A diesel engine has no throttle, so it makes no vacuum for its brake booster or for the small actuators on its turbocharger and exhaust valves. An engine maker needs a vacuum pump that bolts to the end of the cylinder head and is driven by the camshaft. The brakes come first: a torn actuator hose must not cost them their vacuum. Both lines must keep their vacuum, free of oil, when the engine stops. Mechanics connect and release the booster line by hand.

The head is given. Seen from outside and measured from the camshaft's axis, it has:
- a 45 mm locating bore;
- M8 holes at (−26.5, 55.6), (38.0, 51.6) and (−37.5, −79.8) mm;
- an oil feed at 30 mm radius, 50°;
- an opening for returning air and oil, from 27 to 35 mm radius, 95° to 245°.

The camshaft ends 21 mm behind the mounting face, with a slot 8 mm wide and 6 mm deep across it. The booster line is 10 mm pipe with a 1 mm wall; the actuator hose has a 4 mm bore.

| Need | Target or limit |
|---|---|
| Yearly volume | 300,000 |
| Room outside the head, booster line connected | 190 wide × 175 high × 90 mm deep |
| Dry mass | 1.6 kg at most |
| Camshaft speed | 400 to 2,500 rpm |
| Camshaft offset from the bore | up to 0.3 mm |
| 4 litres from atmosphere to 500 mbar absolute, at 400 rpm | 5 s at most |
| Final pressure | 100 mbar absolute or lower |
| Drive torque to survive at a cold start | 10 N m |
| Oil supply | 1 to 5 bar, up to 150 °C |
| Oil taken, warm at 5 bar | 0.5 l/min at most |
| Vacuum lost in opening an inlet | booster 15 mbar, actuators 70 mbar |
| Booster line | on with 70 N or less; holds a 100 N pull |

## Design

**How much air at idle**

The slowest speed sets the size. Five seconds at 400 rpm is 33 turns, and halving the pressure in 4 litres takes ln 2 × 4,000 / 33.3 = 83 cm³ a turn from a perfect pump. I count on only half of the ideal delivery, because of leakage and hose losses, so I need about 166 cm³.

Several loose vanes in a round chamber could move that much. But at 400 rpm a 5 g vane at 45 mm radius is thrown outward with only 0.4 N, too little to trust in cold oil. I prefer one vane that passes right through the rotor: as the wall pushes one end in, the other must go out.

That rules out a round chamber. With the rotor 17.5 mm off centre in a 108 mm circle, the chord through its axis varies from 108 to 102 mm. I therefore draw the wall from the path of the vane's tips, so that every such chord suits the same vane. The chamber becomes 108 by about 114 mm, and 22 mm deep. Each delivery is about 98 cm³ and there are two a turn, so about 195 cm³. The bolt pattern is already 135 mm high, so a wide, shallow chamber suits the room, and it keeps the drum's overhang from its bearing short.

The drum is 72.8 mm across and passes the wall with 0.1 mm to spare. Its 35 mm journal runs directly in the housing. Full vacuum across the drum gives about 0.09 × 72.8 × 22 = 144 N, which is light for a bearing 30 mm long.

The vane's middle runs round a circle of 8.75 mm radius twice a turn. At 2,500 rpm that is 2,400 m/s², so mass matters: a vane of glass-filled PPS with its caps weighs about 24 g and loads the wall with some 60 N. The same shape in steel would give about 250 N. Separate phenolic caps do the rubbing, so that no glass fibre rubs on the chamber's wall. They float 0.4 mm lengthwise.

**Keeping the drum free**

The cover is a plate under 0.9 bar. In 3.3 mm steel, resting freely at 57 mm radius, it sags about 0.09 mm at 33 MPa. Aluminium of that thickness would sag 0.26 mm and close the rotor's play, so the cover is steel. The bench plays are 0.18 mm at the rotor and 0.30 mm at the vane, which also grows more with heat.

The bolts can bow the chamber's floor too, as they stand 24 to 50 mm outside the ring that must seal. A stiff gasket would make them bend the lugs to press it. I use 0.15 mm hard spring strip with low beads round the hub and the oil hole.

**Drive, oil and outlet**

A tang straight into the camshaft's slot would slide one way only; across the slot, a 0.3 mm offset would be forced into a bearing with 0.04 to 0.07 mm of play. A loose coupling solves this. Its two dogs slide in the camshaft, and its own slot, square to them, slides 0.6 mm each way on the rotor's tang. At 10 N m each dog carries about 390 N at 12.75 mm radius, or about 44 MPa at its root even with the load at its tip. A headed pin keeps the coupling on. The housing's pilot is 10 mm long and enters the head before the dogs meet the camshaft.

Oil comes up one slanted 2.5 mm drilling to the bearing. A cross hole in the journal joins it to a groove opposite for only 23° in each half turn, which meters the flow. A vent from the cross hole oils the tang and lets a stopped pump draw air instead of oil.

Air and oil leave through an 8 mm hole under a 0.25 mm spring reed. Its stop bends it to a radius of 61.5 mm, about 390 MPa. The lift over the hole is 2 mm, so the gap round the rim equals the hole's area.

**Two inlets, brakes first**

Each inlet has a rubber disc on a light spring. The spring presses with 0.053 N: over the booster's 10 mm seat that is 7 mbar, over the actuators' 3.6 mm seat 52 mbar. The small port opens onto a cell that is still growing, just as the vane shuts that cell off from the main port. The booster is served first, and a torn actuator hose opens into a different cell.

A hose clamp would need a tool, so the booster line gets a snap connector. It seals by an O-ring on a 12 mm spigot. A clip that stays on the spigot sends two barbs through eyes in the connector. Barbs and bridges are undercut by 15°, so a pull draws them together; pushing the connector home and pinching the two heads frees them. The spigot points away from the engine and the connector turns the pipe down along the pump's side, which keeps the depth small.

**Making 300,000 a year**

The housing is die-cast A380 with two slides, and needs draft and about 0.5 mm of stock on machined faces. Chamber, bearing, joints and valve bores are then cut. The cover is blanked, ground flat and phosphated. Rotor and coupling are pressed and sintered, which gives slots and dogs without milling; the rotor's tang is hardened and its running faces ground. The vane is moulded, with one pass to set its height, and the caps are transfer-moulded. Fittings, connector, bush and retainers are moulded in PA6-GF30, the clip in acetal. Reed, stop and gasket are press work; the pin and the fitting's sleeve are cold-headed. That sleeve carries the screw's load past the plastic. The valve discs are cut from FKM sheet and their springs coiled. Screws, O-rings, pipe and label are bought.

Assembly starts with the reed, its stop and screw. Each inlet then takes retainer, spring, disc, seal and fitting; the nipple is staked in. The rotor goes in from the cover side, and coupling and pin from behind. Vane and caps follow as a set, then seal, cover and five M6 screws. Gasket, label, clip and hose connector come last.

**Against the brief**

- Room: met, about 170 × 155 × 78 mm over clip, nipple and connector, within 190 × 175 × 90 mm.
- Mass: estimated at 1.42 kg; to be weighed.
- Speed: to be tested at both ends. The connector's bore narrows to about 6.4 mm and will throttle the booster line at high speed.
- Camshaft offset: met, with 0.6 mm of slide each way for 0.3 mm.
- Evacuation: 2.1 s without losses, 4.3 s at half delivery; to be tested.
- Final pressure: to be tested, as the wide axial plays rely on oil to seal them.
- Cold torque: dogs at 44 MPa and vane at 13 MPa are safe, as sintered steel bears over 300 and filled PPS over 100; the slotted drum is to be tested.
- Oil at 150 °C: to be tested. I estimate that the rotor keeps 0.07 mm and the vane 0.05 mm, but only about 0.02 mm for the vane at the worst tolerances. Chamber depth, drum height and vane height must be gauged in production. The caps are not cut to height and rely on their moulding. Acetal and PA6 usually serve long only below about 100 and 130 °C: the temperatures of clip, connector, bush, fittings and retainers must be measured on a hot engine, and any that run hotter need another plastic.
- Oil taken: estimated at 0.4 l/min; to be tested. Whether the 0.18 l/min or so at 1 bar still seals and lubricates is open too.
- Opening loss: met for the booster, 7 mbar of 15. The actuators' 52 of 70 mbar isn't certain: 0.24 mm more squeeze on the spring uses it up, so free length and disc thickness need tolerances.
- Torn hose, and vacuum kept free of oil at standstill: to be tested. For about 4° both ports are barely open together.
- Push-on force: about 32 N estimated for the hooks, without the O-ring's drag; to be tested, as is release by hand.
- 100 N pull: to be tested. With catches 3 mm thick behind the spigot's bead, the clip would reach acetal's lasting stress at roughly that load: its ring carries about 275 N mm past each catch, which makes some 17 MPa and leaves little margin when hot. The catches are therefore about 4.3 mm thick at the root and a tab stiffens the ring behind each, which brings this down to about 9 MPa. The hooks' arms fare worse: 50 N, 1.3 mm off the middle of a 7.8 × 1.6 mm section, gives some 24 MPa. Acetal bears that briefly, but with little margin when hot. If they fail the test, the arms and their eyes must be widened, as arms a third thicker would already need more than 70 N to push on. Pulls are brief and vacuum draws the connector on, but the brakes depend on this line, so before release the clip, and the pipe on its barbs, must be shown to hold 100 N on a hot engine. The stiffer ring must still open by 1.4 mm to pass the bead when the clip is fitted; that it does so without cracking is also to be tested.
- Volume: the processes suit 300,000 a year; tooling is not costed.

One nuisance remains: the inlet fitting leaves only a 14 mm circle for the right-hand bolt. A hexagon head is wider than that over its corners, so this bolt is an ISO 4762 M8, whose socket head is 13 mm across. The model ends at the pump and draws none of the mounting bolts.

design.py (build123d, millimetres) builds the pieces and their assembly, and ends with product, the parts list, where each made piece names the folder of its shop programs. Its other words: bodies: what moves as one, the first standing still; joins: how the copies of a body hold; joints: a tree, each at 0 in the pose drawn; after: joints that move first; holds_by: the pair that keeps a setting, or hand, or load; flexible: thin and springy; stops: copies that meet at the end of a range; followers: pushed along until they touch; springs: their two ends; order: each copy with the way it comes from, and how far; show: about six seconds of the product at work; stands: false if it is held, hung or bolted down; mounted: what a wall, door or bench holds; set: formed after fitting; comes_out: pulls right out; pushed: stays until it is moved on; part_of: the larger machine; limbs: a latch, tab or flap that bends as part of its piece; yearly: how many are made in a year; spec: the ratings, loads, sizes and flows of such a product; tolerances: datums, sizes and fits that matter, by piece. Part 1 of 2:

FILE: design.py
"""Camshaft-driven single-vane brake vacuum pump, about 200 cm3 a turn."""

from functools import cache
from math import acos, atan2, cos, degrees, radians, sin, tan

from build123d import *


def polar(r, angle):
    return Vector(r * cos(radians(angle)), r * sin(radians(angle)))


def slope(length, angle):
    return length * tan(radians(angle))


def side_plane(angle, reach, offset, z):
    """The end face of a side boss: z points out along the boss, y toward the cover."""
    return Plane(polar(reach, angle) + polar(offset, angle + 90) + Vector(0, 0, z), x_dir=polar(1, angle + 90), z_dir=polar(1, angle))


# The pump's own frame: the chamber's middle in the cover joint, z toward the cover, y toward the two lugs.
# Cup and cover
WALL = 5.5  # all round the chamber, so the cup is slightly oval
BACK = -28  # back of the cup, and the parting of the die
STOCK = 0.5
WALL_DRAFT, CORE_DRAFT, RIB_DRAFT = 1, 1.5, 2
BLEND, ROOT_BLEND = 0.7, 1.5
COVER_T, COVER_HOLE = 3.3, 6.4
SCREW_R, SCREW_ANGLES = 65, (9, 75, 148, 210, 296)
SCREWS = [polar(SCREW_R, a) for a in SCREW_ANGLES]
EAR_R, EAR_BLEND, EAR_DEPTH, EAR_TAP_DEPTH = 6.7, 2, 16, 18
LABEL_ANGLE, LABEL_SIZE, LABEL_T = 112, (46, 23), 0.2

# Chamber: the rotor turns clockwise, seen from the cover
CHORD, OFFSET, DEPTH, TIP_R = 108, 17.5, 22, 7
SEAL_ANGLE = 85  # where the drum meets the wall
ROTOR_AT = polar(OFFSET, SEAL_ANGLE)
CORD, GROOVE_OUT, GROOVE_W, GROOVE_DEPTH = 1.8, 2.75, 2.4, 1.35
PORT_W, PORT_LEDGE, OUTLET_DEPTH, OUTLET_WALL = 8, 4, 8, 3.5  # the ledge between port and wall carries the tip caps
OUTLET_ARC, RECESS_ARCS = (62, 40), ((-28, -62), (28, 48))  # from the sealing line
RECESS_D, RECESS_CUT, RECESS_Z, RECESS_W = 40, 2, -15, 8

# Flange
FACE = -42  # engine face
LUG_FRONT, LUG_R, LUG_HOLE, SPOT_D, SPOT_DEPTH, LUG_WALL = -26.5, 8.5, 8.5, 14, 0.3, 4  # for M8 bolts
LUGS = [(Vector(-25, 73), Vector(-20.5, 41)), (Vector(39.5, 69), Vector(31, 30))]  # hole, root
LUGS += [(polar(72, 240), Vector(-14, -10))]  # third lug
ROOT_R = 12
TAB_TIP, TAB_ROOT, TAB_R, TAB_T = Vector(-39, 63), Vector(-30, 63.5), 3.5, 3
RING_R, RING_BORE_R, WEB_TOP = 40.5, 36.3, -36.5  # sealing land round the hub
PILOT_D, PILOT_END, BEARING_D = 45, -52, 35  # spigot for the cylinder head, which it enters before the dogs meet the camshaft
RIB_W, PANEL_R, PANEL_DEPTH = 3.5, 54, 2.5
RIBS = [(205, RIB_W), (243, 26), (282, RIB_W), (308, RIB_W), (336, RIB_W)]  # angle about the rotor's axis, width
GATE_W, GATE_T, GATE_R, GATE_SHIFT = 22, 2.5, 63, 4  # trimmed land of the gate

# Oil feed and outlet valve, about the rotor's axis
OIL_ANGLE, OIL_INLET_R, OIL_MOUTH_D, OIL_PAD_L, OIL_PAD_W = 50, 30, 5.5, 21, 11.5
OIL_D, CROSS_D, OIL_GROOVE, VENT_R, VENT_D = 2.5, 4.5, 0.7, 8.5, 2.5
OIL_INLET_AT, OIL_Z = ROTOR_AT + polar(OIL_INLET_R, OIL_ANGLE), FACE + OIL_INLET_R - BEARING_D / 2
GALLERY, GALLERY_L = Plane(OIL_INLET_AT + Vector(0, 0, FACE), z_dir=polar(-1, OIL_ANGLE) + Vector(0, 0, 1)), 20  # slants at 45 degrees from the mouth to the bearing
OIL_GROOVE_AT = ROTOR_AT + polar(BEARING_D / 2 + OIL_GROOVE - PORT_W / 2, OIL_ANGLE + 180)
REED_R, OUTLET_ANGLE, REED_SCREW_ANGLE, OUTLET_D, SEAT_Z, SEAT_W = 29.5, SEAL_ANGLE + 54, SEAL_ANGLE + 10, 8, -36, 12
OUTLET_AT, REED_SCREW_AT = (ROTOR_AT + polar(REED_R, a) for a in (OUTLET_ANGLE, REED_SCREW_ANGLE))
OUTLET_PAD_AT, OUTLET_PAD_R = polar(35.5, OUTLET_ANGLE - 4), 13
WEBS = [(REED_SCREW_ANGLE, 7.5), (OIL_ANGLE + 180, RIB_W), (320, RIB_W)]
REED_L = (OUTLET_AT - REED_SCREW_AT).length
REED_T, REED_END_D, REED_WAIST, REED_HOLE, REED_TAP_DEPTH = 0.25, 11, 7, 4.3, 10.5
STOP_T, STOP_FLAT, STOP_BEND_R, STOP_ANGLE = 1.5, 5.5, 60, 10
STOP_W, STOP_OVER, STOP_CORNER, STOP_VENT = 7.5, 4.5, 1.5, 3  # the vent keeps the reed from sticking to the stop
STOP_BEND_L = radians(STOP_ANGLE) * (STOP_BEND_R + STOP_T / 2)

# Gasket: its rim stands out round the lugs
GASKET_T, GASKET_RIM = 0.15, 1
GASKET_TAB = [(-22, 69), (-15, 69), (-10, 73.5), (-11.5, 79), (-22, 81)]
GASKET_HOLES = [(hole, LUG_HOLE + 0.5) for hole, _ in LUGS] + [(OIL_INLET_AT, OIL_MOUTH_D - 1.5)]
GASKET_BEADS, GASKET_BEAD_H = [(ROTOR_AT, 38, 3), (OIL_INLET_AT, 4, 2)], 0.15  # middle, radius and width
CLAW_ANGLES, CLAW_W, CLAW_L, CLAW_GRIP = (0, 120, 240), 3, 2, 0.3  # they hold it on the pilot until it is bolted
WINDOW_R, WINDOW_ARC, WINDOW_W = 31, 150, 8  # for the outlet

# Rotor, vane and drive
END_PLAY, VANE_END_PLAY = 0.18, 0.3  # on the bench; the gasket's load, the vacuum and heat take most of it up
TIP_PLAY, SLOT_PLAY, MOULDED_PLAY = 0.4, 0.2, 0.25
DRUM_D, DRUM_H, JOURNAL_D = CHORD - 2 * OFFSET - 0.2, DEPTH - END_PLAY, BEARING_D - 0.04
HOLLOW_D, HOLLOW_DEPTH, JOURNAL_L, SLOT_W, SLOT_FLOOR = 55, 17, 30.5, 9, -0.3
ROTOR_Z = END_PLAY / 2 - DEPTH
TANG_D, TANG_W, TANG_L = 20, 12, 7.5
VANE_T, NOSE, TONGUE_W, TONGUE_L = SLOT_W - SLOT_PLAY, 3, 3, 5
VANE_L, VANE_H = CHORD - TIP_PLAY - 2 * NOSE, DEPTH - VANE_END_PLAY
TIP_T, TIP_H, TIP_CHAMFER = VANE_T - 0.4, DEPTH - MOULDED_PLAY, 0.4  # a cap stays within the vane's flanks however it floats
POCKETS, POCKET_PITCH, POCKET_L, POCKET_W = 6, 14, 11.5, 4
COUPLING_D, COUPLING_T, COUPLING_PLAY, DOG_W, DOG_H, DOG_INNER, DOG_LEAD = 33, 7, 0.3, 7.8, 8, 9, 1.4
PIN_D, PIN_GRIP, PIN_L, PIN_HEAD_D, PIN_HEAD_T = 6, 0.02, 17, 15, 2
PIN_CLEAR_D, PIN_CLEAR_DEPTH, PIN_HOLE_DEPTH = 6.4, TANG_L + 1.5, PIN_L + 1  # the pin passes free through the tang and grips in the journal

# Inlet bosses
MAIN_ANGLE, MAIN_Z, AUX_ANGLE = 45, -15, 150
MAIN, AUX = side_plane(MAIN_ANGLE, 77.5, -16, MAIN_Z), side_plane(AUX_ANGLE, 64, 25, BACK)
MAIN_BOSS_R, MAIN_BOSS_L, MAIN_BLEND, LOBE_R, LOBE_X, WAIST_W, WAIST_BLEND = 12, 28, 3, 5, 22.5, 6.5, 5
AUX_BOSS_R, AUX_FACE_R = 9, 7
RIM_H, RIM_BORE, FLANGE_T = 2.8, 13, 1.3  # the small boss's rim is staked over the nipple's flange
STAKE_ANGLES, STAKE_W, STAKE_OVER, STAKE_DEPTH = (40, 160, 280), 3, 0.7, 0.6
GUARD_TIP, GUARD_ROOT, GUARD_R, GUARD_FRONT, GUARD_BACK, GUARD_ROUND = Vector(-65, 23.5), Vector(-56, 17), 5, 7, 6, 4

# Check valves
MAIN_BORE, MAIN_GLAND, MAIN_SEAT, MAIN_DISC = 16, (19.1, 2.8), 10, 13  # gland: diameter and depth
AUX_BORE, AUX_GLAND, AUX_SEAT, AUX_DISC = 9, (11.3, 2.2), 3.6, 6.3
PLUG_L, PLUG_PLAY, DISC_T, DISC_PLAY, LIFT, SPIDER_T, FIN_W, POST_D = 8, 0.1, 2, 0.6, 2, 2, 1.5, 3.2
SPRING_D, SPRING_WIRE, SPRING_COILS, SPRING_L, SPRING_FREE = 4.25, 0.25, 7, 6, 6.7
VALVE_DEPTH = PLUG_L + DISC_T + SPRING_L + SPIDER_T
SUMP_D, PASSAGE_L, LOBE_TAP_DEPTH = 13, 27, 14
DIMPLE_D, DIMPLE_DEPTH = 4, 0.5  # in the small bore's floor, for the vestige of the retainer's gate
# The small port opens onto a cell that is still growing, just as the vane shuts that cell off from the main port. So the booster is
# served first, the actuators draw on each cell that it leaves empty, and a torn actuator hose cannot take the brakes' vacuum
AUX_PORT_AT, AUX_PORT_D = AUX.from_local_coords((-4.5, -BACK, -14)), 3

# Inlet fitting and nipple
CAP_T, CAP_LOBE_R, CAP_WALL, CAP_FLOOR, ELBOW_R = 6.5, 7.4, 1.6, 2.5, 7
SLEEVE_D, SLEEVE_BORE, SLEEVE_HEAD_D, SLEEVE_NECK, SLEEVE_PLAY, COUNTERSINK_D = 8.5, 5.4, 12, 3.3, 0.3, 11.4
SPIGOT_D, SPIGOT_BORE, SPIGOT_L, BEAD_D, BEAD_AT = 12, 8, 35, 13.8, 21  # 12 mm booster spigot
BACKSTOP_R, BACKSTOP_AT, BACKSTOP_T = 8.5, BEAD_AT - 4, 1.8  # the clip sits between this collar and the bead
NIPPLE_AT, NIPPLE_L, NIPPLE_D, NIPPLE_BORE, NIPPLE_TURN, NIPPLE_BODY_R = 7.5, 24, 5, 3, 18, 4.8  # for 4 mm vacuum hose

# Connector: z = 0 is its mouth
CONNECTOR_TURN, COLLAR_R, COLLAR_L, RIM_R, RIM_L, BODY_R, BODY_L = 8, 10.5, 7, 12.5, 1.3, 9.5, 23.5
TAIL_Z, TAIL_R, TAIL_COLLAR_R, TAIL_START, TAIL_L, TAIL_BORE = 23, 6.2, 6.7, 10, 32, 7
BARB_D, BARB_ROOT, BARB_FIRST, BARB_PITCH, BARBS = 10.6, 9.6, 13, 6, 3
PAD_W, PAD_R, TOOTH_X, TOOTH_W, KEY_X, KEY_Z = 6.5, 12.2, 7.5, 2, 1.3, 3
BRIDGE_R, BRIDGE_W, BRIDGE_L, EYE_IN, EYE_OUT, EYE_W = 14.5, 12, 3.5, 9.6, 12.7, 8.6  # each hook comes up through an eye under a bridge
UNDERCUT = 15  # of barb and bridge: a pull on the hose draws each hook further on
BUSH_D, BUSH_Z, BUSH_L, BUSH_BORE, SEAL_BORE, SEAL_END, SOCKET_D, SOCKET_END = 16.4, 3.6, 4, 12.4, 15.1, 10.4, 12.2, 18.5
PIPE_D, PIPE_WALL, PIPE_END = 10, 1, 52

# Lock clip: it lies in front of the connector's mouth
CLIP_R, CLIP_BORE_R, CLIP_L, SHOULDER_X, SHOULDER_W, CATCH_W, CATCH_ROOT_W, CATCH_T = 13.8, 11.7, 6, 15, 12.5, 7, 16, 4.6
WING_X, WING_Z = 18.5, -1
WING = [(WING_X, 4.5), (15.5, 5.2), (12.8, 8), (9.5, 8.5)]  # from its tip to where it runs into the ring
THUMB_W, THUMB_ROOT_W, THUMB_Y, THUMB_Z, LIP_W, LIP_Y, LIP_Z = 13, 18, 15.7, -1, 9.5, 19, -4.4
ARM_X, ARM_T, ARM_W, ARM_ROOT, ARM_GAP = EYE_OUT - 0.1, 1.8, 7.8, -4.4, 1.2
HOOK_X, HOOK_Z, HOOK_L, HOOK_W, HOOK_SWING = EYE_OUT + 0.9, BRIDGE_L + 0.2, 2.8, 5, 9  # the barb's tip clears the bridge's crest when the connector is pushed home


def turned(*profile):
    """A solid of revolution about z from (r, z) corners."""
    with BuildPart() as part:
        with BuildSketch(Plane.XZ):
            Polygon(*profile, align=None)
        revolve()
    return part.part


def peg(d, z0, z1, draft=0):
    """A round of diameter d at z0 that narrows toward z1."""
    return turned((0, z0), (d / 2, z0), (d / 2 - slope(abs(z1 - z0), draft), z1), (0, z1))


def drilled(d, z0, z1):
    """A drilled hole with its 140 degree point."""
    point = slope(d / 2, 20) * (1 if z1 > z0 else -1)
    return turned((0, z0), (d / 2, z0), (d / 2, z1), (0, z1 + point))


def prism(sketch, z0, z1, draft=0, blend=0):
    """The sketch at z0, extruded to z1, narrowing on the way and rounded at the far end."""
    base = Plane((0, 0, z0), z_dir=(0, 0, z1 - z0))
    solids = [Solid.extrude(Pos(0, 0, z0) * face, (0, 0, z1 - z0)) for face in sketch.faces()]
    solids = [s.draft(s.faces() - s.faces().filter_by(Plane.XY), base, draft) if draft else s for s in solids]
    return Part([s.fillet(blend, s.edges().group_by(Axis(base.origin, base.z_dir))[-1]) if blend else s for s in solids])


def strap(a, ra, b, rb):
    """Two circles and their common tangents."""
    a, b = Vector(a), Vector(b)
    way, spread = degrees(atan2((b - a).Y, (b - a).X)), degrees(acos((ra - rb) / (b - a).length))
    p, q, r, s = a + polar(ra, way - spread), b + polar(rb, way - spread), b + polar(rb, way + spread), a + polar(ra, way + spread)
    with BuildSketch() as sketch:
        with BuildLine():
            Line(p, q)
            ThreePointArc(q, b + polar(rb, way), r)
            Line(r, s)
            ThreePointArc(s, a - polar(ra, way), p)
        make_face()
    return sketch.sketch


def corners(sketch):
    """The vertices at which an outline turns sharply."""
    def way(edge, vertex):
        return edge.tangent_at(0 if (edge @ 0 - Vector(vertex)).length < 0.01 else 1)
    meeting = {v: [e for e in sketch.edges() if v in e.vertices()] for v in sketch.vertices()}
    return [v for v, edges in meeting.items() if len(edges) == 2 and way(edges[0], v).cross(way(edges[1], v)).length > 0.1]


def track_normal(angle):
    swing = CHORD / 2 - TIP_R - OFFSET * cos(radians(angle))
    return SEAL_ANGLE + angle - degrees(atan2(OFFSET * sin(radians(angle)), swing))


def track_point(angle, out=0):
    """The wall, at an angle from the sealing line: the centres of the vane's tips run on a limacon, whose chords through the rotor's axis are all alike."""
    swing = CHORD / 2 - TIP_R - OFFSET * cos(radians(angle))
    return ROTOR_AT + polar(swing, SEAL_ANGLE + angle) + polar(TIP_R + out, track_normal(angle))


def track(out=0):
    with BuildSketch() as sketch:
        with BuildLine():
            Spline([track_point(a, out) for a in range(0, 360, 6)], periodic=True)
        make_face()
    return sketch.sketch


def cover_outline(grow=0):
    with BuildSketch() as sketch:
        add(track(WALL + grow))
        with Locations(SCREWS):
            Circle(EAR_R + grow)
        fillet(corners(sketch), EAR_BLEND - grow)
    return sketch.sketch


def flange_outline(grow=0):
    with BuildSketch() as sketch:
        with Locations(ROTOR_AT):
            Circle(RING_R - grow / 2)
        for hole, root in LUGS:
            add(strap(hole, LUG_R + grow, root, ROOT_R + grow))
        fillet(corners(sketch), 3)
    return sketch.sketch


def ear_reliefs():
    """The room behind each screw boss, which the rear half of the die forms."""
    with BuildSketch() as plan:
        for a, screw in zip(SCREW_ANGLES, SCREWS):
            with Locations(Rot(0, 0, a) * Pos(SCREW_R - track(WALL - 1.8).wire().distance_to(screw), 0)):
                Rectangle(16, 18, align=(Align.MIN, Align.CENTER))
        with Locations(Pos(MAIN.origin.X, MAIN.origin.Y) * Rot(0, 0, MAIN_ANGLE)):
            Rectangle(70, 2 * (MAIN_BOSS_R + MAIN_BLEND) - 1, mode=Mode.SUBTRACT)
    return prism(plan.sketch, BACK, -EAR_DEPTH, 3)


def back_panels():
    # Thinned panels between the ribs on the back
    with BuildSketch() as plan:
        Circle(PANEL_R)
        with Locations(ROTOR_AT):
            Circle(RING_R + 1, mode=Mode.SUBTRACT)
            for a, width in RIBS:
                Rectangle(CHORD, width, rotation=a, align=(Align.MIN, Align.CENTER), mode=Mode.SUBTRACT)
        add(plan.faces().filter_by(lambda f: f.center().Y < -10), mode=Mode.REPLACE)
        fillet(corners(plan), 2)
    return prism(plan.sketch, BACK, BACK + PANEL_DEPTH, 25, BLEND)


def oil_pad_outline(grow=0):
    """A boss for the oil's mouth, which narrows toward the hub and the ring."""
    with BuildSketch() as sketch:
        for end in (-OIL_PAD_L / 2, OIL_PAD_L / 2):
            add(strap(polar(OIL_INLET_R, OIL_ANGLE), OIL_PAD_W / 2 + grow, polar(OIL_INLET_R + end, OIL_ANGLE), 2 + grow))
    return sketch.sketch


def hub_wells():
    # Wells between the webs for outlet, reed screw and oil
    with BuildSketch() as plan:
        Circle(RING_BORE_R - 0.3)
        Circle(PILOT_D / 2 + 0.7, mode=Mode.SUBTRACT)
        for a, width in WEBS:
            Rectangle(RING_R, width, rotation=a, align=(Align.MIN, Align.CENTER), mode=Mode.SUBTRACT)
        add(oil_pad_outline(0.3), mode=Mode.SUBTRACT)
        with Locations(OUTLET_PAD_AT):
            Circle(OUTLET_PAD_R, mode=Mode.SUBTRACT)
        fillet(corners(plan), 1.5)
    return Pos(ROTOR_AT) * prism(plan.sketch, WEB_TOP, BACK + PANEL_DEPTH, 2.5, BLEND)


def lug_pockets():
    # Pockets behind the lugs; the long lug's is deeper where the cup lies in front of it
    with BuildSketch() as plan:
        for hole, root in LUGS:
            add(strap(hole + (root - hole).normalized() * 12, LUG_R - LUG_WALL, root, ROOT_R - LUG_WALL))
        with Locations(ROTOR_AT):
            Circle(RING_R - 0.7, mode=Mode.SUBTRACT)
        add(outlet_pocket(-OUTLET_WALL - 0.2), mode=Mode.SUBTRACT)
        fillet(corners(plan), 1.5)
        shallow = prism(plan.sketch, FACE - STOCK, LUG_FRONT - 2.5, 2.5, BLEND)
        deep = prism(plan.faces().sort_by(Axis.Y)[0], FACE - STOCK, BACK + PANEL_DEPTH, 2.5, BLEND)
    return [shallow, deep & peg(CHORD + 7, FACE - STOCK, 0, 2.5)]


def guard_hollow():
    # The guard is cored from behind
    return prism(strap(GUARD_TIP, GUARD_R - 2.7, GUARD_ROOT + (GUARD_TIP - GUARD_ROOT) / 3, GUARD_R - 2.7), BACK - GUARD_BACK, BACK + GUARD_FRONT - 3, 3, 1)


def oil_pad():
    # It rises to the engine face inside the sealing ring, where the second lug's bolt clamps it
    with BuildSketch() as plan:
        add(oil_pad_outline())
        Circle(RING_BORE_R + 1, mode=Mode.INTERSECT)
    return Pos(ROTOR_AT) * prism(plan.sketch, WEB_TOP, FACE - STOCK, RIB_DRAFT)


def main_boss_outline():
    with BuildSketch() as sketch:
        Circle(MAIN_BOSS_R)
        with Locations((LOBE_X, 0)):
            Circle(LOBE_R)
        Rectangle(LOBE_X, WAIST_W, align=(Align.MIN, Align.CENTER))
        fillet(corners(sketch), WAIST_BLEND)
    return sketch.sketch


def main_boss():
    """Boss and screw lobe: they widen toward the cup and blend into its wall, right up to the cover joint."""
    with BuildPart() as boss:
        for z in (STOCK + MAIN_BLEND, BACK - 2 * MAIN_BLEND):
            with BuildSketch(Plane.XY.offset(z)):
                add(track(WALL - 0.1 + slope(-z, WALL_DRAFT)))
        loft(ruled=True)
        add(MAIN * prism(main_boss_outline(), STOCK, -MAIN_BOSS_L, -RIB_DRAFT))
        fillet(boss.edges(Select.NEW), MAIN_BLEND)
        split(bisect_by=Plane.XY.offset(STOCK), keep=Keep.BOTTOM)
        split(bisect_by=Plane.XY.offset(BACK))
    return boss.part


def main_cores():
    """What the main slide leaves hollow: the valve bore, a sump that leads to the port, and the lead of the screw hole."""
    bore, floor, lead = (MAIN_BORE - 0.5) / 2, 0.3 - VALVE_DEPTH, PORT_W / 2 - 0.4
    return [turned((0, STOCK), (bore, STOCK), (bore - slope(VALVE_DEPTH, CORE_DRAFT), floor), (SUMP_D / 2, floor), (lead, floor - 2.3), (lead - 0.2, floor - 4), (0, floor - 4)),
            Pos(LOBE_X, 0) * peg(4, STOCK, 1 - LOBE_TAP_DEPTH, 2)]


def small_core():
    # A lead for the small bore, skew to it because the die's slides lie square to each other
    return AUX * Pos(-1.6, 0) * Rot(0, MAIN_ANGLE + 90 - AUX_ANGLE, 0) * turned((0, 70), (3.6, 70), (3.6, RIM_H + 2), (1.7, -16), (0, -16))


def outlet_path():
    """The corners of the outlet's pocket: two along the wall, and one just past the hole."""
    return [track_point(a, -PORT_LEDGE - PORT_W / 2) for a in OUTLET_ARC] + [ROTOR_AT + polar(REED_R - 2, OUTLET_ANGLE)]


def outlet_pocket(stock=0):
    with BuildSketch() as sketch:
        Polygon(*outlet_path(), align=None)
        offset(amount=PORT_W / 2 - stock)
    return sketch.sketch


def floor_cores():
    # The outlet's pocket, and a hollow in the oil pad that the drum covers
    with BuildSketch() as hollow:
        with Locations(OIL_INLET_AT + polar(1, OIL_ANGLE)):
            SlotOverall(OIL_PAD_W - 3, OIL_PAD_W - 5, rotation=OIL_ANGLE)
    return [prism(outlet_pocket(0.2), STOCK - DEPTH, 0.3 - DEPTH - OUTLET_DEPTH, 3.5, BLEND), prism(hollow.sketch, STOCK - DEPTH, BACK - 5, 3.5, 1.5)]

@cache
def make_casting():
    """The housing as it leaves the die, with stock on the faces that are machined."""
    rear = FACE - STOCK
    with BuildPart() as casting:
        # Cup with five screw bosses and the main inlet's boss
        for z in (STOCK, BACK):
            with BuildSketch(Plane.XY.offset(z)):
                add(cover_outline(slope(-z, WALL_DRAFT)))
        loft(ruled=True)
        add(main_boss())
        add([ear_reliefs(), back_panels()], mode=Mode.SUBTRACT)

        # Flange, lugs and tab
        add(prism(flange_outline(), BACK, rear, RIB_DRAFT))
        for hole, root in LUGS:
            add(prism(strap(hole, LUG_R, root, ROOT_R), BACK, LUG_FRONT, 20))
        fillet(casting.edges().filter_by_position(Axis.Z, LUG_FRONT - 0.01, LUG_FRONT + 0.01).filter_by(lambda e: e.is_interior and e.length > 10), ROOT_BLEND)
        add(prism(strap(TAB_TIP, TAB_R, TAB_ROOT, TAB_R + 1.5), BACK, BACK - TAB_T, 5, BLEND))

        # Small boss, and the rounded guard beside it
        add(AUX * turned((0, RIM_H + STOCK + 0.4), (AUX_FACE_R - 0.3, RIM_H + STOCK), (AUX_BOSS_R, RIM_H - 1), (AUX_BOSS_R, -VALVE_DEPTH), (5, -VALVE_DEPTH - 4), (0, -VALVE_DEPTH - 5)))
        for z in (BACK + GUARD_FRONT, BACK - GUARD_BACK):
            add(prism(strap(GUARD_TIP, GUARD_R, GUARD_ROOT, GUARD_R), BACK, z, 4, GUARD_ROUND))
        add(guard_hollow(), mode=Mode.SUBTRACT)

        # Chamber, cored
        for z, out in ((STOCK, -0.25), (STOCK - DEPTH, -0.25 - slope(DEPTH, CORE_DRAFT))):
            with BuildSketch(Plane.XY.offset(z)):
                add(track(out))
        loft(ruled=True, mode=Mode.SUBTRACT)
        fillet(casting.edges(Select.LAST).group_by(Axis.Z)[0], BLEND)

        # Hub, with room round it for the outlet valve
        with Locations(ROTOR_AT):
            add(peg(2 * RING_BORE_R, rear, WEB_TOP, RIB_DRAFT), mode=Mode.SUBTRACT)
            add(peg(PILOT_D + 1.2, WEB_TOP, PILOT_END - STOCK, CORE_DRAFT))
        add(oil_pad())
        add([hub_wells(), *lug_pockets()], mode=Mode.SUBTRACT)

        # A blister on the back walls the outlet's pocket in, all round and below
        add(prism(outlet_pocket(-OUTLET_WALL), BACK + PANEL_DEPTH + 1, -DEPTH - OUTLET_DEPTH - OUTLET_WALL, RIB_DRAFT, ROOT_BLEND))

        # Cored holes
        with Locations(ROTOR_AT):
            waist = BEARING_D / 2 - 0.75
            add(turned((0, STOCK - DEPTH), (waist + 0.3, STOCK - DEPTH), (waist, BACK), (waist + 0.5, PILOT_END - STOCK), (0, PILOT_END - STOCK)), mode=Mode.SUBTRACT)
        with Locations([hole for hole, _ in LUGS]):
            add(turned((0, LUG_FRONT), (3.6, LUG_FRONT), (3.4, BACK), (4, rear), (0, rear)), mode=Mode.SUBTRACT)
        with Locations(SCREWS):
            add(peg(4.8, STOCK, -EAR_DEPTH, 2), mode=Mode.SUBTRACT)
        add([Pos(OUTLET_AT) * peg(OUTLET_D - 0.2, WEB_TOP, 0.3 - DEPTH - OUTLET_DEPTH, 2.5), *floor_cores()], mode=Mode.SUBTRACT)
        add(Pos(OIL_INLET_AT) * turned((0, rear), (OIL_MOUTH_D / 2 + STOCK, rear), (0, FACE + OIL_MOUTH_D / 2)), mode=Mode.SUBTRACT)
        add([Pos(REED_SCREW_AT) * peg(3.1, WEB_TOP, BACK, 2), Pos(AUX_PORT_AT) * peg(AUX_PORT_D - 0.1, STOCK - DEPTH, BACK + 1, 2)], mode=Mode.SUBTRACT)
        add([MAIN * core for core in main_cores()] + [small_core()], mode=Mode.SUBTRACT)

        # Land of the gate
        with BuildSketch(mode=Mode.PRIVATE) as land:
            with Locations(Rot(0, 0, MAIN_ANGLE - 90) * Pos(GATE_R, GATE_SHIFT)):
                Rectangle(5, GATE_W, align=(Align.MAX, Align.CENTER))
        add(prism(land.sketch, BACK, BACK + GATE_T))
    return casting.part


def recess_path(arc):
    return Edge.make_three_point_arc(*(track_point(a, RECESS_CUT - RECESS_D / 2) for a in (arc[0], sum(arc) / 2, arc[1])))


@cache
def make_machined_housing():
    with BuildPart() as housing:
        add(make_casting())

        # Cover joint, chamber and seal groove
        split(bisect_by=Plane.XY, keep=Keep.BOTTOM)
        add(prism(track(), 0, -DEPTH), mode=Mode.SUBTRACT)
        with BuildSketch():
            add(track(GROOVE_OUT + GROOVE_W / 2))
            add(track(GROOVE_OUT - GROOVE_W / 2), mode=Mode.SUBTRACT)
        extrude(amount=-GROOVE_DEPTH, mode=Mode.SUBTRACT)
        with Locations(SCREWS):
            add([peg(6, 0, -EAR_TAP_DEPTH), drilled(5, 0, -EAR_TAP_DEPTH - 2)], mode=Mode.SUBTRACT)

        # Recesses at half height let trapped oil pass the tips; the longer one also feeds each new cell from the main port
        with BuildSketch(Plane.XY.offset(RECESS_Z)):
            for arc in RECESS_ARCS:
                SlotArc(recess_path(arc), RECESS_D)
        extrude(amount=RECESS_W, mode=Mode.SUBTRACT)

        # Ports and bearing
        add(prism(outlet_pocket(), -DEPTH, -DEPTH - OUTLET_DEPTH), mode=Mode.SUBTRACT)
        add(MAIN * drilled(PORT_W, 0, -PASSAGE_L), mode=Mode.SUBTRACT)
        add(Pos(AUX_PORT_AT) * drilled(AUX_PORT_D, -DEPTH, BACK + 1), mode=Mode.SUBTRACT)
        add(Pos(OUTLET_AT) * peg(OUTLET_D, -DEPTH, FACE), mode=Mode.SUBTRACT)
        r = BEARING_D / 2
        add(Pos(ROTOR_AT) * turned((0, -DEPTH), (r + 0.5, -DEPTH), (r, -DEPTH - 0.5), (r, PILOT_END - 1), (0, PILOT_END - 1)), mode=Mode.SUBTRACT)
        add(Pos(OIL_GROOVE_AT) * peg(PORT_W, -DEPTH, OIL_Z - CROSS_D / 2), mode=Mode.SUBTRACT)

        # Engine face, pilot and bolt holes
        r = PILOT_D / 2
        add(Pos(ROTOR_AT) * turned((r, FACE), (120, FACE), (120, PILOT_END - 1), (0, PILOT_END - 1), (0, PILOT_END), (r - 0.8, PILOT_END), (r, PILOT_END + 0.8)), mode=Mode.SUBTRACT)
        r, spot = LUG_HOLE / 2, LUG_FRONT - SPOT_DEPTH
        with Locations([hole for hole, _ in LUGS]):
            add(turned((0, LUG_FRONT), (SPOT_D / 2, LUG_FRONT), (SPOT_D / 2, spot), (r + 0.5, spot), (r, spot - 0.5), (r, FACE), (0, FACE)), mode=Mode.SUBTRACT)

        # Reed seat and oil gallery
        with BuildSketch(Plane.XY.offset(SEAT_Z)):
            with BuildLine():
                bow = CenterArc(ROTOR_AT, REED_R, REED_SCREW_ANGLE, OUTLET_ANGLE - REED_SCREW_ANGLE)
            SlotArc(bow, SEAT_W)
        extrude(amount=-1, mode=Mode.SUBTRACT)
        with Locations(REED_SCREW_AT):
            add([drilled(3.3, SEAT_Z, SEAT_Z + REED_TAP_DEPTH), peg(4, SEAT_Z, SEAT_Z + REED_TAP_DEPTH - 2)], mode=Mode.SUBTRACT)
        add(GALLERY * drilled(OIL_D, 0, GALLERY_L), mode=Mode.SUBTRACT)

        # Faces and bores of both inlets
        add(MAIN * prism(strap((0, 0), MAIN_BOSS_R + 1, (LOBE_X, 0), LOBE_R + 1), 0, 2 * STOCK), mode=Mode.SUBTRACT)
        add([AUX * peg(2 * AUX_FACE_R + 1, RIM_H, RIM_H + 1), AUX * peg(RIM_BORE, 0, RIM_H)], mode=Mode.SUBTRACT)
        for plane, bore, (gland, deep) in ((MAIN, MAIN_BORE, MAIN_GLAND), (AUX, AUX_BORE, AUX_GLAND)):
            add([plane * peg(bore, 0, -VALVE_DEPTH), plane * peg(gland, 0, -deep)], mode=Mode.SUBTRACT)
        add(AUX * drilled(DIMPLE_D, 0, -VALVE_DEPTH - DIMPLE_DEPTH), mode=Mode.SUBTRACT)
        add([MAIN * Pos(LOBE_X, 0) * hole for hole in (drilled(4.2, 0, -LOBE_TAP_DEPTH), peg(5, 0, 2.5 - LOBE_TAP_DEPTH))], mode=Mode.SUBTRACT)
    return housing.part


def make_housing():
    # Three stakes hold the nipple
    r, foot = RIM_BORE / 2, RIM_H - STAKE_DEPTH
    with BuildPart() as housing:
        add(make_machined_housing())
        for inner, outer, z0, z1, mode in ((r - 0.5, r + 1, foot, RIM_H, Mode.SUBTRACT), (r - STAKE_OVER, r + 0.2, FLANGE_T, foot, Mode.ADD)):
            with BuildSketch(AUX.offset(z0)):
                with Locations([Rot(0, 0, a) * Pos(inner, 0) for a in STAKE_ANGLES]):
                    Rectangle(outer - inner, STAKE_W, align=(Align.MIN, Align.CENTER))
            extrude(amount=z1 - z0, mode=mode)
    return housing.part


def make_cover():
    with BuildPart() as cover:
        with BuildSketch():
            add(cover_outline())
            with Locations(SCREWS):
                Circle(COVER_HOLE / 2, mode=Mode.SUBTRACT)
        extrude(amount=COVER_T)
    return cover.part


def make_cover_seal():
    # The O-ring as it lies in its oval groove
    with BuildPart() as seal:
        path = track(GROOVE_OUT).wire()
        with BuildSketch(Plane(path @ 0, z_dir=path % 0)):
            Circle(CORD / 2)
        sweep(path=path)
    return seal.part


def gasket_outline():
    with BuildSketch() as sketch:
        add(flange_outline(GASKET_RIM))
        Polygon(*GASKET_TAB, align=None)
        fillet(corners(sketch), 1.5)
    return sketch.sketch


def gasket_window():
    with BuildSketch() as sketch:
        with BuildLine():
            bow = CenterArc(ROTOR_AT, WINDOW_R, REED_SCREW_ANGLE, WINDOW_ARC)
        SlotArc(bow, WINDOW_W)
    return sketch.sketch


def gasket_bore():
    with BuildSketch() as sketch:
        r = PILOT_D / 2 - CLAW_GRIP
        Circle(r + CLAW_L)
        with Locations([Rot(0, 0, a) * Pos(r, 0) for a in CLAW_ANGLES]):
            Rectangle(2 * CLAW_L, CLAW_W, align=(Align.MIN, Align.CENTER), mode=Mode.SUBTRACT)
        fillet(corners(sketch), 0.3)
    return Pos(ROTOR_AT) * sketch.sketch


def gasket_beads(z):
    """The ridges of the beads, which point from the plane at z toward the engine."""
    top = z - GASKET_BEAD_H
    return [Pos(at) * turned((r - w / 2, z), (r + w / 2, z), (r + w / 8, top), (r - w / 8, top)) for at, r, w in GASKET_BEADS]


def make_gasket():
    """Thin hard strip with a bead round the hub and one round the oil hole; they give as springs, so the lugs seat without bowing the housing. z = 0 is the pump's side."""
    with BuildPart() as gasket:
        with BuildSketch():
            add(gasket_outline())
            add([gasket_window(), gasket_bore()], mode=Mode.SUBTRACT)
            for at, d in GASKET_HOLES:
                with Locations(at):
                    Circle(d / 2, mode=Mode.SUBTRACT)
        extrude(amount=-GASKET_T)
        add(gasket_beads(-GASKET_T))
        add(gasket_beads(0), mode=Mode.SUBTRACT)
    return gasket.part


def make_label():
    with BuildPart() as label:
        for skin, mode in ((LABEL_T, Mode.ADD), (0, Mode.SUBTRACT)):
            for z in (STOCK, BACK):
                with BuildSketch(Plane.XY.offset(z)):
                    add(track(WALL + skin + slope(-z, WALL_DRAFT)))
            loft(ruled=True, mode=mode)
        with BuildSketch(side_plane(LABEL_ANGLE, 0, 0, BACK)):
            with Locations((0, -BACK / 2 + 0.5)):
                RectangleRounded(*LABEL_SIZE, 1.5)
        extrude(amount=SCREW_R, mode=Mode.INTERSECT)
    return label.part


def tang_outline(play=0, slide=0):
    with BuildSketch() as sketch:
        Circle(TANG_D / 2 + slide)
        Rectangle(COUPLING_D, TANG_W + play, mode=Mode.INTERSECT)
        fillet(sketch.vertices().filter_by(lambda v: abs(v.Y) > 1), 1)
    return sketch.sketch


def make_rotor():
    # Slotted drum above z = 0, journal and tang below
    with BuildPart() as rotor:
        add([peg(DRUM_D, 0, DRUM_H), peg(JOURNAL_D, 0, -JOURNAL_L)])
        add(peg(HOLLOW_D, DRUM_H, DRUM_H - HOLLOW_DEPTH), mode=Mode.SUBTRACT)
        with BuildSketch(Plane.XY.offset(SLOT_FLOOR)):
            Rectangle(CHORD, SLOT_W)
        extrude(amount=DRUM_H - SLOT_FLOOR, mode=Mode.SUBTRACT)
        end = -JOURNAL_L - TANG_L
        add(prism(tang_outline(), -JOURNAL_L, end))
        add([drilled(PIN_D, end, end + PIN_HOLE_DEPTH), drilled(PIN_CLEAR_D, end, end + PIN_CLEAR_DEPTH)], mode=Mode.SUBTRACT)

        # The cross hole meters the oil: it joins the gallery to the groove opposite for 23 degrees in each half turn.
        # The vent oils the tang, and lets a stopped pump draw air in place of oil
        add(along_y(OIL_Z - ROTOR_Z) * peg(CROSS_D, -JOURNAL_D, JOURNAL_D), mode=Mode.SUBTRACT)
        add(Pos(0, VENT_R) * drilled(VENT_D, -JOURNAL_L, OIL_Z - ROTOR_Z), mode=Mode.SUBTRACT)
    return rotor.part


def vane_pockets(reach):
    """Cores that meet at half height and reach so far to each side."""
    with BuildSketch() as plan:
        with GridLocations(POCKET_PITCH, 0, POCKETS, 1):
            SlotOverall(POCKET_L + 2 * slope(reach, 0.6), POCKET_W + 2 * slope(reach, 0.6))
    return [prism(plan.sketch, way * reach, 0, 0.6) for way in (1, -1)]


def vane_grooves(height):
    with BuildPart() as grooves:
        with BuildSketch():
            with PolarLocations(VANE_L / 2, 2):
                deep, half = TONGUE_L + MOULDED_PLAY, (TONGUE_W + MOULDED_PLAY) / 2
                Polygon((2, half + slope(2, 1)), (-deep, half - slope(deep, 1)), (-deep, slope(deep, 1) - half), (2, -half - slope(2, 1)), align=None)
        extrude(amount=height / 2, both=True)
    return grooves.part


def make_vane():
    # Cored bar with a groove in each end
    with BuildPart() as vane:
        Box(VANE_L, VANE_T, VANE_H)
        add(vane_pockets(VANE_H), mode=Mode.SUBTRACT)
        add(vane_grooves(VANE_H), mode=Mode.SUBTRACT)
    return vane.part


def make_tip_cap():
    # Round nose on a tongue that floats in the vane
    with BuildPart() as cap:
        with BuildSketch() as plan:
            with Locations((NOSE - TIP_R, 0)):
                Circle(TIP_R)
            Rectangle(TIP_R, TIP_T, align=(Align.MIN, Align.CENTER), mode=Mode.INTERSECT)
            chamfer(plan.vertices().group_by(Axis.X)[0], TIP_CHAMFER)
        extrude(amount=TIP_H / 2, both=True)
        with BuildSketch(Plane.ZY):
            Rectangle(TIP_H, TONGUE_W)
        extrude(amount=TONGUE_L, taper=1)
    return cap.part


def dog_outlines():
    with BuildSketch() as sketch:
        Circle(COUPLING_D / 2)
        Rectangle(DOG_W, 2 * COUPLING_D, mode=Mode.INTERSECT)
        Rectangle(COUPLING_D, 2 * DOG_INNER, mode=Mode.SUBTRACT)
        fillet(sketch.vertices().filter_by(lambda v: abs(v.Y) < DOG_INNER + 1), 1)
    return sketch.sketch


def dog_leads():
    """The dogs' tapered ends, which find the camshaft's slot; a land is left for the punch's rim."""
    end = -COUPLING_T - DOG_H
    with BuildSketch() as plan:
        with GridLocations(0, COUPLING_D / 2 + DOG_INNER - 0.6, 1, 2):
            Rectangle(DOG_W - 0.4, COUPLING_D / 2 - DOG_INNER - 1.4)
    return prism(plan.sketch, end + DOG_LEAD, end, 35)


def coupling_slot():
    return tang_outline(COUPLING_PLAY, 0.6)


def make_coupling():
    # Sliding coupling whose dogs fit the camshaft's 8 mm slot
    with BuildPart() as coupling:
        with BuildSketch():
            Circle(COUPLING_D / 2)
            add(coupling_slot(), mode=Mode.SUBTRACT)
        extrude(amount=-COUPLING_T)
        add([prism(dog_outlines(), -COUPLING_T, DOG_LEAD - COUPLING_T - DOG_H), dog_leads()])
    return coupling.part


def pin_profile():
    r, head = (PIN_D + PIN_GRIP) / 2, PIN_HEAD_D / 2
    return [(0, -PIN_HEAD_T), (head - 0.5, -PIN_HEAD_T), (head, 0.5 - PIN_HEAD_T), (head, -0.2), (head - 0.2, 0), (r + 0.3, 0), (r, 0.3), (r, PIN_L - 1), (r - 0.4, PIN_L), (0, PIN_L)]


def make_pin():
    # Flat head on a knurled shank
    with BuildPart() as pin:
        with BuildSketch(Plane.XZ):
            Polygon(*pin_profile(), align=None)
        revolve()
    return pin.part


def reed_outline():
    with BuildSketch() as sketch:
        with Locations((0, 0), (REED_L, 0)):
            Circle(REED_END_D / 2)
        Rectangle(REED_L, REED_WAIST, align=(Align.MIN, Align.CENTER))
        fillet(corners(sketch), 4)
    return sketch.sketch


def make_reed():
    # Waisted leaf over the outlet
    with BuildPart() as reed:
        with BuildSketch():
            add(reed_outline())
            Circle(REED_HOLE / 2, mode=Mode.SUBTRACT)
        extrude(amount=REED_T)
    return reed.part


def make_reed_stop():
    # Stiff bent strip that limits the lift of the reed
    r = STOP_BEND_R + STOP_T
    arm = Plane(Vector(STOP_FLAT + r * sin(radians(STOP_ANGLE)), 0, r - r * cos(radians(STOP_ANGLE))), x_dir=(1, 0, slope(1, STOP_ANGLE)), z_dir=(-slope(1, STOP_ANGLE), 0, 1))
    reach = REED_L - STOP_FLAT - STOP_BEND_L
    with BuildPart() as stop:
        with BuildSketch() as foot:
            with Locations((-STOP_OVER, 0)):
                Rectangle(STOP_OVER + STOP_FLAT, STOP_W, align=(Align.MIN, Align.CENTER))
            fillet(foot.vertices().group_by(Axis.X)[0], STOP_CORNER)
            Circle(REED_HOLE / 2, mode=Mode.SUBTRACT)
        extrude(amount=STOP_T)
        revolve(stop.faces().sort_by(Axis.X)[-1], Axis((STOP_FLAT, 0, r), (0, -1, 0)), STOP_ANGLE)
        with BuildSketch(arm) as tip:
            Rectangle(reach + STOP_OVER, STOP_W, align=(Align.MIN, Align.CENTER))
            fillet(tip.vertices().group_by(Axis.X)[-1], STOP_CORNER)
            with Locations((reach, 0)):
                Circle(STOP_VENT / 2, mode=Mode.SUBTRACT)
        extrude(amount=STOP_T)
    return stop.part

def retainer(bore, disc):
    # A spider whose four legs guide the disc, and whose post centres the spring and stops the disc
    with BuildPart() as part:
        with BuildSketch():
            Rectangle(2 * bore, FIN_W)
            Rectangle(FIN_W, 2 * bore)
            Circle(SPRING_D / 2 + 0.3)
            Circle(bore / 2 + 0.04, mode=Mode.INTERSECT)
        extrude(amount=-SPIDER_T)
        with BuildSketch() as legs:
            with PolarLocations((disc + DISC_PLAY) / 2, 4):
                Rectangle((bore - disc - DISC_PLAY) / 2 - 0.05, FIN_W, align=(Align.MIN, Align.CENTER))
        extrude(amount=SPRING_L + DISC_T - 0.3, taper=0.6)
        add(peg(POST_D, 0, SPRING_L - LIFT, 2))
    return part.part


def make_main_retainer():
    return retainer(MAIN_BORE, MAIN_DISC)


def make_small_retainer():
    return retainer(AUX_BORE, AUX_DISC)


def valve_disc(d):
    # Flat rubber disc
    with BuildPart() as disc:
        with BuildSketch():
            Circle(d / 2)
        extrude(amount=DISC_T)
    return disc.part


def make_main_disc():
    return valve_disc(MAIN_DISC)


def make_small_disc():
    return valve_disc(AUX_DISC)


def make_valve_spring():
    # Coil spring at its fitted length
    with BuildPart() as spring:
        with BuildSketch():
            Circle(SPRING_D / 2)
            Circle(SPRING_D / 2 - SPRING_WIRE, mode=Mode.SUBTRACT)
        extrude(amount=SPRING_L)
    return spring.part


def along_y(z, way=1):
    """A branch of an elbow: its z axis runs along y, at height z."""
    return Plane((0, 0, z), x_dir=(1, 0, 0), z_dir=(0, way, 0))


def spigot_core():
    return along_y(CAP_T) * peg(SPIGOT_BORE + 0.6, SPIGOT_L, 3, 0.6)


def plug_core():
    return peg(MAIN_SEAT, -PLUG_L, CAP_T + 4.4, 1)


def screw_seat():
    head, neck = (SLEEVE_HEAD_D + SLEEVE_PLAY) / 2, (SLEEVE_D + SLEEVE_PLAY) / 2
    return Pos(LOBE_X, 0) * turned((0, CAP_T), (head + 0.05, CAP_T), (head, SLEEVE_NECK), (neck + 0.05, SLEEVE_NECK), (neck, 0), (0, 0))


def sleeve_profile():
    head, neck, bore, sink = SLEEVE_HEAD_D / 2, SLEEVE_D / 2, SLEEVE_BORE / 2, COUNTERSINK_D / 2
    return [(bore, 0), (neck, 0), (neck, SLEEVE_NECK), (head, SLEEVE_NECK), (head, CAP_T), (sink, CAP_T), (bore, CAP_T - sink + bore)]


def make_fitting_sleeve():
    # Carries the screw's load to the boss and holds the fitting down by a flat shoulder
    with BuildPart() as sleeve:
        with BuildSketch(Plane.XZ):
            Polygon(*sleeve_profile(), align=None)
        revolve()
    return sleeve.part


def cap_pockets():
    with BuildSketch() as plan:
        add(strap((0, 0), MAIN_BOSS_R - CAP_WALL, (LOBE_X, 0), CAP_LOBE_R - CAP_WALL))
        with Locations((LOBE_X, 0)):
            Circle(CAP_LOBE_R - 0.3, mode=Mode.SUBTRACT)
        add(strap((0, 0), ELBOW_R + 0.2, (0, SPIGOT_L), SPIGOT_D / 2), mode=Mode.SUBTRACT)
        Rectangle(LOBE_X, CAP_WALL, mode=Mode.SUBTRACT, align=(Align.MIN, Align.CENTER))
        fillet(corners(plan), 0.6)
    return prism(plan.sketch, CAP_T, CAP_FLOOR, 1, 0.5)


def make_inlet_fitting():
    """z = 0 lies on the boss; the plug's end is the valve's seat."""
    r, bead, plug = SPIGOT_D / 2, BEAD_D / 2, (MAIN_BORE - PLUG_PLAY) / 2
    with BuildPart() as fitting:
        add(prism(strap((0, 0), MAIN_BOSS_R + 0.2, (LOBE_X, 0), CAP_LOBE_R), CAP_T, 0, 1))
        add([cap_pockets(), screw_seat()], mode=Mode.SUBTRACT)
        add(turned((0, CAP_T), (ELBOW_R, CAP_T), (ELBOW_R - 0.2, CAP_T + 4.5), (ELBOW_R - 2, CAP_T + 6.4), (0, CAP_T + 6.4)))
        add(along_y(CAP_T) * turned((0, 0), (r, 0), (r, BACKSTOP_AT - BACKSTOP_T), (BACKSTOP_R, BACKSTOP_AT - BACKSTOP_T + 0.3), (BACKSTOP_R, BACKSTOP_AT - 0.1), (r, BACKSTOP_AT),
                                    (r, BEAD_AT), (bead, BEAD_AT), (bead, BEAD_AT + 1), (r + 0.04, BEAD_AT + 3.4), (r - 0.04, SPIGOT_L - 1.8), (r - 0.7, SPIGOT_L), (0, SPIGOT_L)))
        add(turned((0, 0), (plug, 0), (plug - 0.08, 1.5 - PLUG_L), (plug - 0.6, -PLUG_L), (0, -PLUG_L)))
        add([plug_core(), spigot_core()], mode=Mode.SUBTRACT)
    return fitting.part


def nipple_cores():
    return [peg(AUX_SEAT, -PLUG_L, NIPPLE_AT + 2, 0.6), along_y(NIPPLE_AT) * peg(NIPPLE_BORE + 0.2, NIPPLE_L, 1, 0.6)]


def make_nipple():
    r, plug, flange = NIPPLE_D / 2, (AUX_BORE - PLUG_PLAY) / 2, (RIM_BORE - 2 * PLUG_PLAY) / 2
    with BuildPart() as nipple:
        add(turned((0, -PLUG_L), (plug - 0.4, -PLUG_L), (plug, 1 - PLUG_L), (plug, 0), (flange, 0), (flange, FLANGE_T), (NIPPLE_BODY_R + 0.6, FLANGE_T), (NIPPLE_BODY_R, NIPPLE_AT + 4.2), (0, NIPPLE_AT + 4.6)))
        fillet(nipple.edges().filter_by(GeomType.CIRCLE).sort_by(Axis.Z)[-1], 2.5)
        add(along_y(NIPPLE_AT) * turned((0, 0), (r + 0.7, 0), (r + 0.7, 7), (r + 0.2, 7.5), (r + 0.2, NIPPLE_L - 7), (r + 0.4, NIPPLE_L - 6.8), (r, NIPPLE_L), (0, NIPPLE_L)))
        add(nipple_cores(), mode=Mode.SUBTRACT)
    return nipple.part


def barbs(grip=0):
    """The tail's outline from its collar to its end."""
    root, crest = BARB_ROOT / 2 - grip, BARB_D / 2 - grip
    outline = [(root, TAIL_START + 0.3)]
    for y in (BARB_FIRST + k * BARB_PITCH for k in range(BARBS)):
        outline += [(root, y - 0.3), (crest, y), (root, y + 4.5)]
    return outline + [(root - 0.5, TAIL_L)]


def connector_cores():
    seat = BUSH_Z + BUSH_L
    socket = turned((0, 0), (BUSH_D / 2 + slope(seat, 0.6), 0), (BUSH_D / 2, seat), (SEAL_BORE / 2, seat), (SEAL_BORE / 2, SEAL_END), (SOCKET_D / 2 + 0.06, SEAL_END),
                    (SOCKET_D / 2, SOCKET_END), (4.3, SOCKET_END + 2.5), (4.1, TAIL_Z + 1.5), (2.1, TAIL_Z + 3.7), (0, TAIL_Z + 4))
    return [socket, along_y(TAIL_Z, -1) * peg(TAIL_BORE, TAIL_L, 1, 0.6)]


def connector_eyes():
    with BuildSketch() as plan:
        with PolarLocations((EYE_IN + EYE_OUT) / 2, 2):
            Rectangle(EYE_OUT - EYE_IN, EYE_W)
    return prism(plan.sketch, 0, BRIDGE_L, 0.6)


def make_connector():
    with BuildPart() as connector:
        add(turned((0, 0), (RIM_R, 0), (RIM_R, RIM_L), (COLLAR_R, RIM_L + 0.1), (COLLAR_R, COLLAR_L), (BODY_R, COLLAR_L + 0.05), (BODY_R - 0.5, BODY_L - 2.5), (BODY_R - 1.3, BODY_L - 2.2),
                   (BODY_R - 1.3, BODY_L), (TAIL_R, BODY_L + 0.3), (TAIL_R, TAIL_Z + TAIL_R), (0, TAIL_Z + TAIL_R)))
        fillet(connector.edges().filter_by(GeomType.CIRCLE).sort_by(Axis.Z)[-1], TAIL_R - 1.2)
        add(along_y(TAIL_Z, -1) * turned((0, 0), (TAIL_R - 0.4, 0), (TAIL_R - 0.4, TAIL_START - 2), (TAIL_COLLAR_R, TAIL_START - 1.7), (TAIL_COLLAR_R, TAIL_START), *barbs(), (0, TAIL_L)))

        # Castellated collar: a pad on top with two key slots, and a tooth to each side of it; a plain pad below
        with BuildSketch():
            Rectangle(PAD_W, 2 * RIM_R)
            with Locations((TOOTH_X + TOOTH_W / 2, EYE_W / 2), (-TOOTH_X - TOOTH_W / 2, EYE_W / 2)):
                Rectangle(TOOTH_W, RIM_R, align=(Align.CENTER, Align.MIN))
            Circle(PAD_R, mode=Mode.INTERSECT)
        extrude(amount=COLLAR_L - 0.3)
        with Locations((KEY_X, PAD_R, KEY_Z), (-KEY_X, PAD_R, KEY_Z)):
            Box(1.1, 2.6, 3, mode=Mode.SUBTRACT)

        # A bridge on each side, with the eye for a hook and room for its head
        with BuildSketch() as bridges:
            Circle(BRIDGE_R)
            Rectangle(3 * BRIDGE_R, BRIDGE_W, mode=Mode.INTERSECT)
            fillet(corners(bridges), 1)
        extrude(amount=BRIDGE_L)
        with BuildSketch(Plane.XZ):  # under the barb, the bridge falls away outward from its crest
            out, top = BRIDGE_R + 1, BRIDGE_L + COLLAR_L
            Polygon((EYE_IN, BRIDGE_L), (EYE_OUT, BRIDGE_L), (out, BRIDGE_L - slope(out - EYE_OUT, UNDERCUT)), (out, top), (EYE_IN, top), align=None)
            mirror(about=Plane.YZ)
        extrude(amount=EYE_W / 2, both=True, mode=Mode.SUBTRACT)
        add([connector_eyes(), *connector_cores()], mode=Mode.SUBTRACT)
    return connector.part


def make_seal_bush():
    # Keeps the O-ring in the connector
    with BuildPart() as bush:
        add(peg(BUSH_D + 0.08 + 2 * slope(BUSH_L, 0.6), 0, BUSH_L, 0.6))
        add(peg(BUSH_BORE, BUSH_L, 0, 0.6), mode=Mode.SUBTRACT)
    return bush.part


def clip_cores():
    """What the back of the clip leaves open: its bore, and on each side a window under the hook and a hollow in the wing."""
    with BuildSketch() as bore:
        Circle(CLIP_BORE_R + 0.1)
        Rectangle(2 * (ARM_X - ARM_T + 0.1), 2 * CLIP_R, mode=Mode.INTERSECT)
    top = HOOK_Z + slope(ARM_GAP, UNDERCUT)
    with BuildPart() as side:
        for z in (top, -CLIP_L):
            with BuildSketch(Plane.XY.offset(z)):
                with Locations((ARM_X + ARM_GAP / 2, 0)):
                    Rectangle(ARM_GAP + 0.1 + 2 * slope(top - z, 0.6), HOOK_W + 2 * slope(top - z, 3))
        loft()
        split(bisect_by=Plane((HOOK_X, 0, HOOK_Z), z_dir=(slope(1, UNDERCUT), 0, 1)), keep=Keep.BOTTOM)
        with BuildSketch(Plane.XY.offset(-CLIP_L)):
            with Locations(((ARM_X + ARM_GAP + WING_X) / 2, 0)):
                RectangleRounded(2.2, 6.4, 0.8)
        extrude(amount=CLIP_L + WING_Z - 1.6, taper=2)
    return [prism(bore.sketch, -CLIP_L, 0, 1), *(Rot(0, 0, a) * core for a in (0, 180) for core in side.solids())]


def clip_arm():
    """A spring arm with a ramped, undercut barb, which faces outward."""
    inner, top = ARM_X - ARM_T, HOOK_Z + HOOK_L
    blade = [(inner + 0.1, -CLIP_L), (ARM_X + 0.1, -CLIP_L), (ARM_X - 0.05, top - 0.5), (ARM_X - 0.2, top), (inner + 0.6, top), (inner + 0.2, HOOK_Z), (inner, 0)]
    barb = [(ARM_X - 0.3, HOOK_Z + slope(HOOK_X - ARM_X + 0.3, UNDERCUT)), (HOOK_X, HOOK_Z), (HOOK_X - 0.02, HOOK_Z + 0.5), (ARM_X - 0.3, top)]
    with BuildPart() as arm:
        for profile, width, z in ((blade, ARM_W, -CLIP_L), (barb, HOOK_W, HOOK_Z)):
            with BuildSketch(mode=Mode.PRIVATE) as side:
                Polygon(*profile, align=None)
            with BuildSketch(mode=Mode.PRIVATE) as slab:
                Rectangle(2 * WING_X, width)
            add(extrude(Plane.XZ * side.sketch, ARM_W, both=True, mode=Mode.PRIVATE) & prism(slab.sketch, z, top, 0.6))
    return arm.part
